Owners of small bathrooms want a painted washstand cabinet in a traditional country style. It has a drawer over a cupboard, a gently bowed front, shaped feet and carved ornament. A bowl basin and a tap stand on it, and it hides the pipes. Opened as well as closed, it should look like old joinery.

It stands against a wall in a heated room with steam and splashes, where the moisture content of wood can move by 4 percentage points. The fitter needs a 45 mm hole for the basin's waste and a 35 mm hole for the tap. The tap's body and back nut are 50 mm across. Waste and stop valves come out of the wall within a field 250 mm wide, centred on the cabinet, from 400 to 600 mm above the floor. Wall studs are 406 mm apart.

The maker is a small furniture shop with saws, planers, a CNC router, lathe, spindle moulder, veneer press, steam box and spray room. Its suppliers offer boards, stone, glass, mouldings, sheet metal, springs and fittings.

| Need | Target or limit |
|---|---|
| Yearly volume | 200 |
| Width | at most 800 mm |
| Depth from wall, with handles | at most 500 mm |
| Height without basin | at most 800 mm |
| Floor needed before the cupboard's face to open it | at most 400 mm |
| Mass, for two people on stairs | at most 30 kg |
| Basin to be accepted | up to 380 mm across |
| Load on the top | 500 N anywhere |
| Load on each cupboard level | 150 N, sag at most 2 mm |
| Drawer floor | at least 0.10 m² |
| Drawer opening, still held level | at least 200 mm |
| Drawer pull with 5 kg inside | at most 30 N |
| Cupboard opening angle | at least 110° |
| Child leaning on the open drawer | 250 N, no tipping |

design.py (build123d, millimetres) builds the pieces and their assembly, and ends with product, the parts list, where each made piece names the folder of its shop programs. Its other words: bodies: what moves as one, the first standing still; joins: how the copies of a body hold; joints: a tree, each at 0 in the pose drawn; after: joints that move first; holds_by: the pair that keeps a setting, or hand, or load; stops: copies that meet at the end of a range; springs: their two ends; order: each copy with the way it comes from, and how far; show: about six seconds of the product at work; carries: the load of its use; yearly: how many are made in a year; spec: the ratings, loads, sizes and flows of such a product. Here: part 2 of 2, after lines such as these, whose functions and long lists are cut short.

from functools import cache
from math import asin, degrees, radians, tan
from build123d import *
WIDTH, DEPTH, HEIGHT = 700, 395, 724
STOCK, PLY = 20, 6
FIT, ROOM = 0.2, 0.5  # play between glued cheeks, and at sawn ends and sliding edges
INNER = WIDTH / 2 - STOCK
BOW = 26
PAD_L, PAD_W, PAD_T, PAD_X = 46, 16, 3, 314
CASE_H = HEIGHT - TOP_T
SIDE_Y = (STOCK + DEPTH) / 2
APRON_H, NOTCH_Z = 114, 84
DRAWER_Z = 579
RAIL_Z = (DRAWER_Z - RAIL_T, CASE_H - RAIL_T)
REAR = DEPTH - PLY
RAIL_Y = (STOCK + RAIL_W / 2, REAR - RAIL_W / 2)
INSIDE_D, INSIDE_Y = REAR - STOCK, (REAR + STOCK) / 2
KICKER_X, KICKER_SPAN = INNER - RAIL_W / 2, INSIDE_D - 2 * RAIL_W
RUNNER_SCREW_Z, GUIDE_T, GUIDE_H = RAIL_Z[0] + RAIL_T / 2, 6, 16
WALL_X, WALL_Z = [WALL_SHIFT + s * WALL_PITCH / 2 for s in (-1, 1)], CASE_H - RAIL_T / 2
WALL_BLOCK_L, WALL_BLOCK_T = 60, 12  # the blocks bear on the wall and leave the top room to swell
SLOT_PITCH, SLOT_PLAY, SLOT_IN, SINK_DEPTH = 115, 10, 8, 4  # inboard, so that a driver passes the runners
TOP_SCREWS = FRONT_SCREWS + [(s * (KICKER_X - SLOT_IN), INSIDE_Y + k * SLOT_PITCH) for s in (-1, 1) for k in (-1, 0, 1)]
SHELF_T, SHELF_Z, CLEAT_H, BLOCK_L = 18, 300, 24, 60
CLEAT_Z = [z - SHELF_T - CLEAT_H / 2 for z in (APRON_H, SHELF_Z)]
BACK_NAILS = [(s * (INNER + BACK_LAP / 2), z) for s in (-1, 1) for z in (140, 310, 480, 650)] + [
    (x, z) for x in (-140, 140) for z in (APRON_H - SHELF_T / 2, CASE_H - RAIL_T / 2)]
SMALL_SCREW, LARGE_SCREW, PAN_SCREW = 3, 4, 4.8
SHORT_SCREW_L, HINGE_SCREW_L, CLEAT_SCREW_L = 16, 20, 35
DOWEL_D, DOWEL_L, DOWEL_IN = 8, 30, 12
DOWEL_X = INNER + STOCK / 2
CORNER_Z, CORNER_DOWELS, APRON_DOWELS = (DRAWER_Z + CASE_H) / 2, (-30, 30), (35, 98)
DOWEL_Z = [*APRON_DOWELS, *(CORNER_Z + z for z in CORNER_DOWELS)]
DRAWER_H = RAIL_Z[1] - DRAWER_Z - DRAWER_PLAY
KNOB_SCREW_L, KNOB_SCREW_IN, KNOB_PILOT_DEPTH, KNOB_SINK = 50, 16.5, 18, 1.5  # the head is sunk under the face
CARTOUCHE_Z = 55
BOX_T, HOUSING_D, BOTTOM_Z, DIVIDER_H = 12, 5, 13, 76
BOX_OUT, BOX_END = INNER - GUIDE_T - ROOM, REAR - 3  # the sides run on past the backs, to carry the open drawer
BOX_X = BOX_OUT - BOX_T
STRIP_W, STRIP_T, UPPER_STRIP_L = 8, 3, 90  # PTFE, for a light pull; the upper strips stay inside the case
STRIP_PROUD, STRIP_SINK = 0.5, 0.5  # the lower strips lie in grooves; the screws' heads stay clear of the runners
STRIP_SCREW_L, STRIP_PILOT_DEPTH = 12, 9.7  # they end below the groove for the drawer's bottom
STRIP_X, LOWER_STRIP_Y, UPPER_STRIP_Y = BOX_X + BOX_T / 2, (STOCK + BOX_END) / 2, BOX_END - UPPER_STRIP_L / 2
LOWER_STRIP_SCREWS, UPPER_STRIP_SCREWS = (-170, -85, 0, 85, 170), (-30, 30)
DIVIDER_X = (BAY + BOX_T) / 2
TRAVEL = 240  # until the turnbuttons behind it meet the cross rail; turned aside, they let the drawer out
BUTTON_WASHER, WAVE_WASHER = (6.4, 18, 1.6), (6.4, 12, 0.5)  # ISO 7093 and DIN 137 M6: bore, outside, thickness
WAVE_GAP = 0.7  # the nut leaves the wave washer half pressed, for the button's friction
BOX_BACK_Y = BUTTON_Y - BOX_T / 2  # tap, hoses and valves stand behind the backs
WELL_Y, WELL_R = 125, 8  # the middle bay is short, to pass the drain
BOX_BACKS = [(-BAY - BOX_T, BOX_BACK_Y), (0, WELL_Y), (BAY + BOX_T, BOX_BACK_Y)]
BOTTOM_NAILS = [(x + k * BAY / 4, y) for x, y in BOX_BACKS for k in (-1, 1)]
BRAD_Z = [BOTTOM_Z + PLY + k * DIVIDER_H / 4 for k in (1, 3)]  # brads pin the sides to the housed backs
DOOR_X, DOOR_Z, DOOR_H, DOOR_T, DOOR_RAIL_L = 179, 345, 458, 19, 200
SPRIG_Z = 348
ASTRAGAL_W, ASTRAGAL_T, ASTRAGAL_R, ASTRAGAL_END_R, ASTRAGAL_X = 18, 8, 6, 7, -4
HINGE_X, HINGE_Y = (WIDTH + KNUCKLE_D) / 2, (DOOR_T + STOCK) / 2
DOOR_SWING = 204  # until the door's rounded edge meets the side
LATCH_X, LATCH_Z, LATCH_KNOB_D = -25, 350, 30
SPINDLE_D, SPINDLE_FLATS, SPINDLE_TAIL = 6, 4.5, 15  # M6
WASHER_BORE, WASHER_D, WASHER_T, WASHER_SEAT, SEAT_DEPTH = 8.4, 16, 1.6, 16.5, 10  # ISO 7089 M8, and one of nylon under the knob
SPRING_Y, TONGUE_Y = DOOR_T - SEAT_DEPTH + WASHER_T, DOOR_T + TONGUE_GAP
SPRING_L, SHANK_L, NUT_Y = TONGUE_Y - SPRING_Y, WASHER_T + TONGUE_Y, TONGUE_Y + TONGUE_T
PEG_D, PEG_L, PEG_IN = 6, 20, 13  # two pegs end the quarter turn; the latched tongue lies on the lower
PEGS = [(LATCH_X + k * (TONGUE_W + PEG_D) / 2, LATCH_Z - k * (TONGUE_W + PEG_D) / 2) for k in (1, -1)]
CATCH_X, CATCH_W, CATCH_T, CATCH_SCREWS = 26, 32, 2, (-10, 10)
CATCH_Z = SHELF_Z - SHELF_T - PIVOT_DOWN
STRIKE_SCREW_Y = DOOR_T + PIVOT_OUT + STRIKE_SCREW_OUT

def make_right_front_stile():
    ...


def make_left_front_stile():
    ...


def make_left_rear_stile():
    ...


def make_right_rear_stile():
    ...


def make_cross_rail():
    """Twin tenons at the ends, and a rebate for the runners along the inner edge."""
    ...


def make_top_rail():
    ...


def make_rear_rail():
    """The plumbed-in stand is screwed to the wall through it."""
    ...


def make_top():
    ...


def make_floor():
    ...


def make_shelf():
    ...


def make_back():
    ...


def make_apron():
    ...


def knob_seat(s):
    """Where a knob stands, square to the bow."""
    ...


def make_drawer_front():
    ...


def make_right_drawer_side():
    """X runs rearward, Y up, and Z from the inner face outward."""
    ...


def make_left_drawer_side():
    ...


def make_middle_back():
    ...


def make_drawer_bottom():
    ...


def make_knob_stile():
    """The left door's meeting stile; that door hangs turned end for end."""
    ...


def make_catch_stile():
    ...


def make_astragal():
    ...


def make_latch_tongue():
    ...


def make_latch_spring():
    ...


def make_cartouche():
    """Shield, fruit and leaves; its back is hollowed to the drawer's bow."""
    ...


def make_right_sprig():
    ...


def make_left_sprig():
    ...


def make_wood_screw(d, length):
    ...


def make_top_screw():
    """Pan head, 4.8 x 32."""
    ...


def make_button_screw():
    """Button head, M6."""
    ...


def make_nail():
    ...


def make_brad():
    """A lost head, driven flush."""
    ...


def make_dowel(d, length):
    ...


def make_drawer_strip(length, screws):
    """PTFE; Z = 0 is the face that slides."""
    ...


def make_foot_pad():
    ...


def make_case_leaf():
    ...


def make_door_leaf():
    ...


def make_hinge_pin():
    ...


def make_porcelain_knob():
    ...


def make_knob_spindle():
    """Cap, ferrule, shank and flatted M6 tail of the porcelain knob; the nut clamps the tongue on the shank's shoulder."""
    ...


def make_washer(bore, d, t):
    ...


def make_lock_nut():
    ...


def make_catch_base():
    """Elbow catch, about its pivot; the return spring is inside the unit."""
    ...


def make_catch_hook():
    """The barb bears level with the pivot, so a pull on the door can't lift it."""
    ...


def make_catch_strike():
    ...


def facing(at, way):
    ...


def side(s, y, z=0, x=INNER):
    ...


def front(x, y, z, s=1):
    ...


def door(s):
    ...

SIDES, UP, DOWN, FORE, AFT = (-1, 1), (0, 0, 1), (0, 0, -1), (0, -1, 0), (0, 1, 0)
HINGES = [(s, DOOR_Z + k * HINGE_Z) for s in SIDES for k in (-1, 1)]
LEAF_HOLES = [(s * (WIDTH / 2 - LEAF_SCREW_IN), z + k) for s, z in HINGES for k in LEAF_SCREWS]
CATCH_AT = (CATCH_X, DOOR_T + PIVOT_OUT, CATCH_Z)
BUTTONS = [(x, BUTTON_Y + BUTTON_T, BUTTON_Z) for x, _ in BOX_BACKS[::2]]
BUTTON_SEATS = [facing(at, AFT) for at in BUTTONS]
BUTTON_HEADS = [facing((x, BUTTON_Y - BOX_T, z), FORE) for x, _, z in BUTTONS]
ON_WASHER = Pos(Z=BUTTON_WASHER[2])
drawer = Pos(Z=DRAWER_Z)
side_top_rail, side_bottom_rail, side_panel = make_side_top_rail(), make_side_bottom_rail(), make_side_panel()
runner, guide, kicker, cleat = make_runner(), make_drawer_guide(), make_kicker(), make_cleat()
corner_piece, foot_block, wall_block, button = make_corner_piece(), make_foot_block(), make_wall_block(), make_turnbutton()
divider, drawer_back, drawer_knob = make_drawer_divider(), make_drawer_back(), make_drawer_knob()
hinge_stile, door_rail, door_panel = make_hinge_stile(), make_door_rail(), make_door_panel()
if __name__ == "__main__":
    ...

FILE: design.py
    case_leaf, door_leaf, pin, pad = make_case_leaf(), make_door_leaf(), make_hinge_pin(), make_foot_pad()
    short_screw, hinge_screw = make_wood_screw(SMALL_SCREW, SHORT_SCREW_L), make_wood_screw(SMALL_SCREW, HINGE_SCREW_L)

    cleat_screw, knob_screw = make_wood_screw(LARGE_SCREW, CLEAT_SCREW_L), make_wood_screw(LARGE_SCREW, KNOB_SCREW_L)
    top_screw, button_screw, nail, brad = make_top_screw(), make_button_screw(), make_nail(), make_brad()
    dowel, peg, washer = make_dowel(DOWEL_D, DOWEL_L), make_dowel(PEG_D, PEG_L), make_washer(WASHER_BORE, WASHER_D, WASHER_T)
    button_washer, wave_washer, lock_nut = make_washer(*BUTTON_WASHER), make_washer(*WAVE_WASHER), make_lock_nut()
    lower_strip = make_drawer_strip(BOX_END - STOCK - 2 * ROOM, LOWER_STRIP_SCREWS)
    upper_strip = make_drawer_strip(UPPER_STRIP_L, UPPER_STRIP_SCREWS)
    strip_screw = make_wood_screw(SMALL_SCREW, STRIP_SCREW_L)
    assembly = Compound(children=[
        side(-1, STOCK) * make_left_front_stile(),  # Left front stile-1
        side(1, STOCK) * make_right_front_stile(),  # Right front stile-1
        side(-1, DEPTH) * make_left_rear_stile(),  # Left rear stile-1
        side(1, DEPTH) * make_right_rear_stile(),  # Right rear stile-1
        *[side(s, SIDE_Y) * side_top_rail for s in SIDES],  # Side top rail
        *[side(s, SIDE_Y) * side_bottom_rail for s in SIDES],  # Side bottom rail
        *[side(s, SIDE_Y, x=INNER + (STOCK - PLY) / 2) * side_panel for s in SIDES],  # Side panel
        Pos(0, RAIL_Y[0], RAIL_Z[0]) * make_cross_rail(),  # Cross rail-1
        Pos(0, RAIL_Y[0], RAIL_Z[1]) * make_top_rail(),  # Top rail-1
        Location((0, RAIL_Y[1], RAIL_Z[1]), (0, 0, 180)) * make_rear_rail(),  # Rear rail-1
        *[Pos(s * (INNER - STOCK / 2), 0, RAIL_Z[0]) * runner for s in SIDES],  # Runner
        *[facing((s * (INNER - STOCK), RAIL_Y[1], RUNNER_SCREW_Z), (-s, 0, 0)) * cleat_screw for s in SIDES],  # Runner screw
        *[Pos(s * (INNER - GUIDE_T / 2), 0, DRAWER_Z) * guide for s in SIDES],  # Drawer guide
        *[Location((s * KICKER_X, INSIDE_Y, RAIL_Z[1]), (0, 0, 90 - 90 * s)) * kicker for s in SIDES],  # Kicker
        Pos(Z=CASE_H) * make_top(),  # Top-1
        *[facing((x, y, RAIL_Z[1] + SINK_DEPTH), DOWN) * top_screw for x, y in TOP_SCREWS],  # Top screw
        *[side(s, INSIDE_Y, z, INNER - STOCK) * cleat for s in SIDES for z in CLEAT_Z],  # Cleat
        *[facing((s * (INNER - STOCK), y, z), (-s, 0, 0)) * cleat_screw for s in SIDES for z in CLEAT_Z for y in RAIL_Y],  # Cleat screw
        Pos(0, INSIDE_Y, APRON_H - SHELF_T) * make_floor(),  # Floor-1
        Pos(0, INSIDE_Y, SHELF_Z - SHELF_T) * make_shelf(),  # Shelf-1
        front(0, DEPTH, 0) * make_back(),  # Back-1
        *[facing((x, DEPTH, z), AFT) * nail for x, z in BACK_NAILS],  # Back nail
        *[front(x, DEPTH + WALL_BLOCK_T, WALL_Z) * wall_block for x in WALL_X],  # Wall block
        front(0, STOCK, 0) * make_apron(),  # Apron-1
        *[front(s * DOWEL_X, STOCK, CORNER_Z, s) * corner_piece for s in SIDES],  # Corner piece
        *[facing((s * DOWEL_X, STOCK - DOWEL_IN, z), AFT) * dowel for s in SIDES for z in DOWEL_Z],  # Dowel
        *[Pos(s * (INNER - STOCK / 2), 1.5 * STOCK, CLEAT_Z[0] - CLEAT_H / 2 - BLOCK_L) * foot_block for s in SIDES],  # Foot block
        *[Pos(s * PAD_X, STOCK / 2) * pad for s in SIDES],  # Foot pad
        *[Location((s * DOWEL_X, REAR - PAD_L / 2, 0), (0, 0, 90)) * pad for s in SIDES],  # Foot pad
        drawer * make_drawer_front(),  # Drawer front-1
        side(-1, 0, DRAWER_Z, BOX_X) * make_left_drawer_side(),  # Left drawer side-1

        side(1, 0, DRAWER_Z, BOX_X) * make_right_drawer_side(),  # Right drawer side-1
        *[drawer * Pos(s * STRIP_X, LOWER_STRIP_Y, 0) * lower_strip for s in SIDES],  # Lower strip
        *[drawer * Location((s * STRIP_X, UPPER_STRIP_Y, DRAWER_H), (180, 0, 0)) * upper_strip for s in SIDES],  # Upper strip
        *[drawer * facing((s * STRIP_X, LOWER_STRIP_Y + k, STRIP_SINK), DOWN) * strip_screw for s in SIDES for k in LOWER_STRIP_SCREWS],  # Strip screw
        *[drawer * facing((s * STRIP_X, UPPER_STRIP_Y + k, DRAWER_H - STRIP_SINK), UP) * strip_screw for s in SIDES for k in UPPER_STRIP_SCREWS],  # Strip screw
        *[drawer * Location((s * DIVIDER_X, 0, BOTTOM_Z + PLY + DIVIDER_H / 2), (0, 90 - 90 * s, 0)) * divider for s in SIDES],  # Drawer divider
        *[drawer * Pos(x, y, BOTTOM_Z + PLY) * drawer_back for x, y in BOX_BACKS[::2]],  # Drawer back
        drawer * Pos(0, WELL_Y, BOTTOM_Z + PLY) * make_middle_back(),  # Middle back-1
        drawer * Pos(Z=BOTTOM_Z) * make_drawer_bottom(),  # Drawer bottom-1
        *[drawer * facing((x, y, BOTTOM_Z), DOWN) * nail for x, y in BOTTOM_NAILS],  # Drawer nail
        *[drawer * facing((s * BOX_OUT, BOX_BACK_Y, z), (s, 0, 0)) * brad for s in SIDES for z in BRAD_Z],  # Drawer brad
        *[front(*at) * button for at in BUTTONS],  # Turnbutton
        *[at * ON_WASHER * button_screw for at in BUTTON_HEADS],  # Button screw
        *[at * button_washer for at in BUTTON_HEADS + BUTTON_SEATS],  # Button washer
        *[at * ON_WASHER * wave_washer for at in BUTTON_SEATS],  # Wave washer
        *[at * ON_WASHER * Pos(Z=WAVE_GAP) * lock_nut for at in BUTTON_SEATS],  # Button nut
        front(0, -BOW, DRAWER_Z + CARTOUCHE_Z) * make_cartouche(),  # Cartouche-1
        *[drawer * knob_seat(s) * drawer_knob for s in SIDES],  # Drawer knob
        *[drawer * knob_seat(s) * Location((0, 0, KNOB_SCREW_IN - KNOB_SCREW_L), (180, 0, 0)) * knob_screw for s in SIDES],  # Knob screw
        *[door(s) * hinge_stile for s in SIDES],  # Hinge stile
        door(-1) * make_knob_stile(),  # Knob stile-1
        door(1) * make_catch_stile(),  # Catch stile-1
        *[door(s) * end * door_rail for s in SIDES for end in (Rot(Z=0), Rot(Z=180))],  # Door rail

        *[door(s) * door_panel for s in SIDES],  # Door panel
        front(-DOOR_X, DOOR_T - PLY, SPRIG_Z) * make_left_sprig(),  # Left sprig-1
        front(DOOR_X, DOOR_T - PLY, SPRIG_Z) * make_right_sprig(),  # Right sprig-1
        front(ASTRAGAL_X, 0, DOOR_Z) * make_astragal(),  # Astragal-1
        *[front(s * HINGE_X, HINGE_Y, z, s) * case_leaf for s, z in HINGES],  # Case leaf
        *[front(s * HINGE_X, HINGE_Y, z, s) * door_leaf for s, z in HINGES],  # Door leaf
        *[Pos(s * HINGE_X, HINGE_Y, z) * pin for s, z in HINGES],  # Hinge pin
        *[facing((x, STOCK, z), FORE) * hinge_screw for x, z in LEAF_HOLES],  # Case leaf screw
        *[facing((x, DOOR_T, z), AFT) * short_screw for x, z in LEAF_HOLES],  # Door leaf screw
        front(LATCH_X, -WASHER_T, LATCH_Z) * make_porcelain_knob(),  # Porcelain knob-1
        front(LATCH_X, -WASHER_T, LATCH_Z) * make_knob_spindle(),  # Knob spindle-1
        front(LATCH_X, 0, LATCH_Z) * washer,  # Nylon washer-1
        front(LATCH_X, SPRING_Y, LATCH_Z) * washer,  # Washer-1
        front(LATCH_X, TONGUE_Y, LATCH_Z) * make_latch_spring(),  # Latch spring-1
        *[facing((x, DOOR_T - PEG_IN, z), AFT) * peg for x, z in PEGS],  # Stop peg
        front(LATCH_X, NUT_Y, LATCH_Z) * make_latch_tongue(),  # Latch tongue-1
        facing((LATCH_X, NUT_Y, LATCH_Z), AFT) * lock_nut,  # Lock nut-1
        Pos(CATCH_AT) * make_catch_base(),  # Catch base-1
        Pos(CATCH_AT) * make_catch_hook(),  # Catch hook-1
        Pos(CATCH_AT) * make_catch_strike(),  # Catch strike-1
        *[facing((CATCH_X + k, DOOR_T + CATCH_T, CATCH_Z), AFT) * short_screw for k in CATCH_SCREWS],  # Catch screw
        *[facing((CATCH_X + k, STRIKE_SCREW_Y, SHELF_Z - SHELF_T - CATCH_T), DOWN) * short_screw for k in CATCH_SCREWS],  # Strike screw
    ])


def copies(name, *numbers):
    return [f"{name}-{n}" for n in numbers]


def run(name, last, first=1):
    return copies(name, *range(first, last + 1))


def made(material, finish, *names):
    return {n: {"folder": n.lower().replace(" ", "_"), "material": material, "finish": finish} for n in names}


def glued(these, those):
    return [[a, b, "glue"] for a in these for b in those]


def put(names, way=None, travel=60):
    return {"put": names, "from": way, "travel": travel} if way else {"put": names}


YELLOW, WHITE = "#e6a650 paint", "white paint"  # the inner faces of sides and doors are white too
HINGE = {"finish": "blackened steel", "material": "mild steel S235"}
CATCH = {"bought": "sprung elbow catch 32", "finish": "zinc steel", "material": "mild steel S235"}
TURN_KNOB = "porcelain turn knob 30 on an 8 mm spindle with a flatted M6 tail"
NAIL = {"bought": "wire nail 1.6 x 25", "finish": "zinc steel", "material": "mild steel S235"}
STRIP = {"bought": "PTFE strip 8 x 3, cut and drilled", "finish": "white plastic", "material": "PTFE"}
HANDS = [(1, "Left", "Knob stile-1", (1, 0, 0)), (2, "Right", "Catch stile-1", (-1, 0, 0))]
FITTINGS = {"Left": [put(["Astragal-1"], FORE), put(run("Stop peg", 2), AFT)], "Right": []}
UPPER_RAILS = ["Top rail-1", "Rear rail-1"]
DRAWER_SIDES = ["Left drawer side-1", "Right drawer side-1"]
DRAWER_BACKS = [*run("Drawer back", 2), "Middle back-1"]

joins = [
    *glued(["Cross rail-1"], run("Runner", 2)), *glued(UPPER_RAILS, run("Kicker", 2)),
    *glued(["Floor-1"], [*copies("Cleat", 1, 3), "Apron-1"]), *glued(["Shelf-1"], copies("Cleat", 2, 4)),
    *glued(["Drawer front-1"], [*DRAWER_SIDES, *run("Drawer divider", 2), "Drawer bottom-1", "Cartouche-1"]),
    *glued(["Back-1"], ["Left rear stile-1", "Right rear stile-1"]),  # glued and nailed, it holds the case square
    *glued(["Back-1"], run("Wall block", 2)),
    *glued(["Knob stile-1"], ["Astragal-1", *run("Stop peg", 2)]),
    *[[f"Hinge pin-{n}", f"Case leaf-{n}", "press"] for n in range(1, 5)]]  # a push fit as sold, tapped out to unhang a door
steps, doors = [], {}
for n, hand, meeting, inward in HANDS:
    fore, rear = f"{hand} front stile-1", f"{hand} rear stile-1"
    rails, dowels = [f"Side top rail-{n}", f"Side bottom rail-{n}"], run("Dowel", 4 * n, 4 * n - 3)
    runner, guide, kicker = f"Runner-{n}", f"Drawer guide-{n}", f"Kicker-{n}"
    stile, door_rails, panel, sprig = f"Hinge stile-{n}", run("Door rail", 2 * n, 2 * n - 1), f"Door panel-{n}", f"{hand} sprig-1"
    leaves, leaf_screws = run("Door leaf", 2 * n, 2 * n - 1), run("Door leaf screw", 4 * n, 4 * n - 3)
    joins += [
        *glued([fore, rear], rails),  # the bottom rail only over its upper 60 mm, so that the scallop can swell
        *glued([f"Side panel-{n}"], rails[1:]),
        *glued([fore], ["Cross rail-1", "Top rail-1", guide, *dowels]),
        *glued([rear], ["Rear rail-1", runner, guide, f"Foot pad-{n + 2}"]),
        *glued([guide], [runner]), *glued([kicker], rails[:1]),
        *glued(["Apron-1"], [fore, *dowels[:2], f"Foot block-{n}", f"Foot pad-{n}"]),
        *glued([f"Corner piece-{n}"], [fore, *dowels[2:]]), *glued([f"Foot block-{n}"], [fore]),
        *glued([f"Drawer back-{n}"], [DRAWER_SIDES[n - 1], f"Drawer divider-{n}"]),
        *glued(["Middle back-1"], [f"Drawer divider-{n}"]),
        *glued([stile, meeting], door_rails), *glued([panel], [stile, meeting, *door_rails, sprig])]
    doors[hand] = [stile, meeting, *door_rails, panel, sprig, *leaves, *leaf_screws]
    steps += [
        {"group": f"{hand} side", "steps": [
            put([fore]), put(rails, AFT), put([f"Side panel-{n}"], AFT, 300), put([rear], AFT),
            put(run("Cleat", 2 * n, 2 * n - 1), inward), put(run("Cleat screw", 4 * n, 4 * n - 3), inward),
            put([runner, kicker], inward), put([f"Runner screw-{n}"], inward), put([guide], inward)]},
        {"group": f"{hand} door", "steps": [
            put([stile]), put(door_rails, inward), put([meeting], inward), put([panel], AFT), put([sprig], FORE),
            put(leaves, AFT), put(leaf_screws, AFT), *FITTINGS[hand]]}]

product = {
    "name": "Painted washstand cabinet",
    "yearly": 200,
    "pieces": {
        **made("pine", YELLOW, "Left front stile", "Right front stile", "Left rear stile", "Right rear stile", "Side top rail",
               "Side bottom rail", "Top rail", "Top", "Apron", "Corner piece",
               "Drawer front", "Hinge stile", "Knob stile", "Catch stile", "Door rail", "Astragal"),
        **made("maple", YELLOW, "Cartouche", "Left sprig", "Right sprig", "Drawer knob"),
        **made("plywood", YELLOW, "Side panel", "Door panel"),
        **made("plywood", WHITE, "Floor", "Shelf", "Back"),
        **made("pine", WHITE, "Cleat"),
        **made("maple", "maple", "Cross rail", "Rear rail", "Runner", "Drawer guide", "Kicker", "Turnbutton", "Wall block"),
        **made("pine", "pine", "Foot block", "Left drawer side", "Right drawer side", "Drawer divider", "Drawer back", "Middle back"),
        **made("plywood", "plywood", "Drawer bottom"),
        **made("mild steel S235", "zinc steel", "Latch tongue"),
        **made("stainless steel 304", "stainless steel", "Latch spring"),
        "Top screw": {"bought": "TAPPING 4.8x32"},
        **{name: {"bought": "WOOD 4x35"} for name in ("Cleat screw", "Runner screw")},
        "Button screw": {"bought": "ISO7380 M6x35"},
        "Button washer": {"bought": "large washer 6.4 x 18 x 1.6, ISO 7093", "finish": "zinc steel", "material": "mild steel S235"},
        "Wave washer": {"bought": "DIN137 M6"},
        "Knob screw": {"bought": "WOOD 4x50"},
        "Case leaf screw": {"bought": "WOOD 3x20"},
        **{name: {"bought": "WOOD 3x16"} for name in ("Door leaf screw", "Catch screw", "Strike screw")},
        "Back nail": NAIL,
        "Drawer nail": NAIL,
        "Drawer brad": {**NAIL, "bought": "lost-head nail 1.6 x 30"},
        "Dowel": {"bought": "beech dowel 8 x 30", "finish": "beech", "material": "beech"},
        "Stop peg": {"bought": "beech dowel 6 x 20", "finish": "beech", "material": "beech"},
        "Foot pad": {"bought": "stick-on furniture glide 46 x 16 x 3", "finish": "grey plastic", "material": "PA6"},
        "Lower strip": {**STRIP, "grams": 19},
        "Upper strip": {**STRIP, "grams": 4.5},
        "Strip screw": {"bought": "WOOD 3x12"},
        "Case leaf": {"bought": "loose-pin butt hinge 35, frame leaf", **HINGE},
        "Door leaf": {"bought": "loose-pin butt hinge 35, door leaf", **HINGE},
        "Hinge pin": {"bought": "loose-pin butt hinge 35, pin", **HINGE},
        "Porcelain knob": {"bought": TURN_KNOB, "finish": "#eef2f6 plastic", "material": "porcelain", "grams": 20},  # white glaze
        "Knob spindle": {"bought": TURN_KNOB, **HINGE,
                         "threads": [{"male": True, "d": SPINDLE_D, "pitch": 1, "from": [0, 0, -SHANK_L],
                                      "to": [0, 0, -SHANK_L - SPINDLE_TAIL]}]},
        "Washer": {"bought": "ISO7089 M8"},
        "Nylon washer": {"bought": "NYLON M8"},
        **{name: {"bought": "ISO7040 M6"} for name in ("Lock nut", "Button nut")},
        "Catch base": CATCH,
        "Catch hook": CATCH,
        "Catch strike": {**CATCH, "bought": "strike for elbow catch 32"},
    },
    "bodies": {
        "case": ["Right front stile-1"],
        "drawer": ["Drawer front-1", *DRAWER_SIDES, *run("Drawer divider", 2), *DRAWER_BACKS, "Drawer bottom-1",
                   *run("Lower strip", 2), *run("Upper strip", 2), *run("Strip screw", 14),
                   *run("Drawer nail", len(BOTTOM_NAILS)), *run("Drawer brad", 4), "Cartouche-1", *run("Drawer knob", 2),
                   *run("Knob screw", 2), *run("Button screw", 2), *run("Button washer", 4), *run("Wave washer", 2), *run("Button nut", 2)],
        **{f"{hand} button".lower(): [f"Turnbutton-{n}"] for n, hand, *_ in HANDS},
        "left door": [*doors["Left"], "Astragal-1", *run("Stop peg", 2), "Nylon washer-1", "Washer-1", "Latch spring-1"],
        "right door": [*doors["Right"], "Catch base-1", *run("Catch screw", 2)],
        "knob": ["Porcelain knob-1", "Knob spindle-1", "Latch tongue-1", "Lock nut-1"],
        "hook": ["Catch hook-1"],
    },
    "joins": joins,
    "joints": [
        {"name": "drawer", "type": "slide", "on": "case", "moves": "drawer", "at": [0, INSIDE_Y, DRAWER_Z], "axis": FORE,
         "range": [0, TRAVEL]},
        *[{"name": f"{hand} button".lower(), "type": "hinge", "on": "drawer", "moves": f"{hand} button".lower(), "at": BUTTONS[n - 1],
           "axis": FORE, "holds_by": [f"Button washer-{n + 2}", f"Turnbutton-{n}"]} for n, hand, *_ in HANDS],
        {"name": "left door", "type": "hinge", "on": "case", "moves": "left door", "at": [-HINGE_X, HINGE_Y, DOOR_Z], "axis": DOWN,
         "range": [0, DOOR_SWING], "after": {"knob": 90}},
        {"name": "right door", "type": "hinge", "on": "case", "moves": "right door", "at": [HINGE_X, HINGE_Y, DOOR_Z], "axis": UP,
         "range": [0, DOOR_SWING], "after": {"knob": 90, "left door": 110, "catch": 20}},
        {"name": "knob", "type": "hinge", "on": "left door", "moves": "knob", "at": [LATCH_X, 0, LATCH_Z], "axis": FORE,
         "range": [0, 90], "holds_by": ["Latch spring-1", "Latch tongue-1"]},
        {"name": "catch", "type": "hinge", "on": "right door", "moves": "hook", "at": CATCH_AT, "axis": [-1, 0, 0],
         "range": [0, 20], "holds_by": ["Catch base-1", "Catch hook-1"]},  # the unit's own spring returns the hook
    ],
    "stops": [
        {"joint": "drawer", "at": 0, "between": ["Drawer front-1", "Drawer guide-2"]},
        {"joint": "drawer", "at": TRAVEL, "between": ["Turnbutton-2", "Cross rail-1"]},
        {"joint": "knob", "at": 0, "between": ["Latch tongue-1", "Stop peg-1"]},
        {"joint": "knob", "at": 90, "between": ["Latch tongue-1", "Stop peg-2"]},
        {"joint": "left door", "at": 0, "between": ["Astragal-1", "Catch stile-1"]},
        {"joint": "left door", "at": DOOR_SWING, "between": ["Hinge stile-1", "Left front stile-1"]},
        {"joint": "right door", "at": DOOR_SWING, "between": ["Hinge stile-2", "Right front stile-1"]},
    ],
    "springs": [{"copy": "Latch spring-1", "from": ["left door", [LATCH_X, SPRING_Y, LATCH_Z]], "to": ["knob", [LATCH_X, TONGUE_Y, LATCH_Z]]}],
    "order": [
        *steps,
        {"group": "shelf", "steps": [put(["Shelf-1"]), put(["Catch strike-1"], DOWN), put(run("Strike screw", 2), DOWN)]},
        {"group": "drawer", "steps": [
            put(["Drawer front-1"]), put(["Cartouche-1"], FORE),
            *[put([f"{name}-{n}"], knob_seat(s).z_axis.direction * way) for n, s in enumerate(SIDES, 1)
              for name, way in (("Drawer knob", 1), ("Knob screw", -1))],
            put(DRAWER_SIDES[:1], (-1, 0, 0)), put(DRAWER_SIDES[1:], (1, 0, 0)), put(["Drawer bottom-1"], AFT, DEPTH),
            put(run("Drawer divider", 2), AFT), put(DRAWER_BACKS, UP, 100), put(run("Drawer nail", len(BOTTOM_NAILS)), DOWN),
            put(run("Drawer brad", 2), (-1, 0, 0)), put(run("Drawer brad", 4, 3), (1, 0, 0)),
            put(run("Lower strip", 2), DOWN), put(run("Strip screw", 10), DOWN),
            put(run("Upper strip", 2), UP), put(run("Strip screw", 14, 11), UP),
            put(run("Button washer", 2), FORE), put(run("Button screw", 2), FORE)]},
        put(["@Left side"]), put(["Cross rail-1"], (1, 0, 0)), put(["@Right side"], (1, 0, 0)), put(UPPER_RAILS, UP),
        put(run("Dowel", 8), FORE), put(["Apron-1", *run("Corner piece", 2)], FORE),
        put(["Top-1"], UP), put(run("Top screw", len(TOP_SCREWS)), DOWN, 40),
        put(["Floor-1"], AFT, DEPTH), put(["@shelf"], AFT, DEPTH), put(run("Foot block", 2), DOWN, 80), put(run("Foot pad", 4), DOWN),
        put(run("Case leaf", 4), FORE), put(run("Case leaf screw", 8), FORE),
        put(["@Right door"], FORE), put(copies("Hinge pin", 3, 4), UP, 40),
        put(["Catch base-1", "Catch hook-1"], DOWN), put(run("Catch screw", 2), AFT),
        put(["@Left door"], FORE), put(run("Hinge pin", 2), UP, 40),
        put(["Nylon washer-1"], FORE), put(["Porcelain knob-1", "Knob spindle-1"], FORE),
        *[put([name], AFT, 30) for name in ("Washer-1", "Latch spring-1", "Latch tongue-1", "Lock nut-1")],
        put(["@drawer"], FORE, DEPTH), put(run("Turnbutton", 2), AFT, 120), put(run("Button washer", 4, 3), AFT, 120),
        put(run("Wave washer", 2), AFT, 120), put(run("Button nut", 2), AFT, 120),
        put(["Back-1"], AFT), put(run("Back nail", len(BACK_NAILS)), AFT), put(run("Wall block", 2), AFT),
    ],
    "show": [
        {"move": {"drawer": TRAVEL}, "seconds": 1.2}, {"move": {"drawer": 0, "knob": 90}, "seconds": 1},
        {"move": {"left door": 110}, "seconds": 1.2}, {"move": {"catch": 20}, "seconds": 0.4},
        {"move": {"right door": 110}, "seconds": 1.2}, {"move": {"catch": 0, "drawer": 160}, "seconds": 1},
    ],
    "carries": [{"on": ["Top-1"], "newtons": 500}, {"on": ["Shelf-1"], "newtons": 150}, {"on": ["Drawer bottom-1"], "newtons": 50}],
    "spec": {"size": [711, 432, 724]},  # over the top; the drawer's knobs stand 11 further out, and the wall blocks 6.5
}
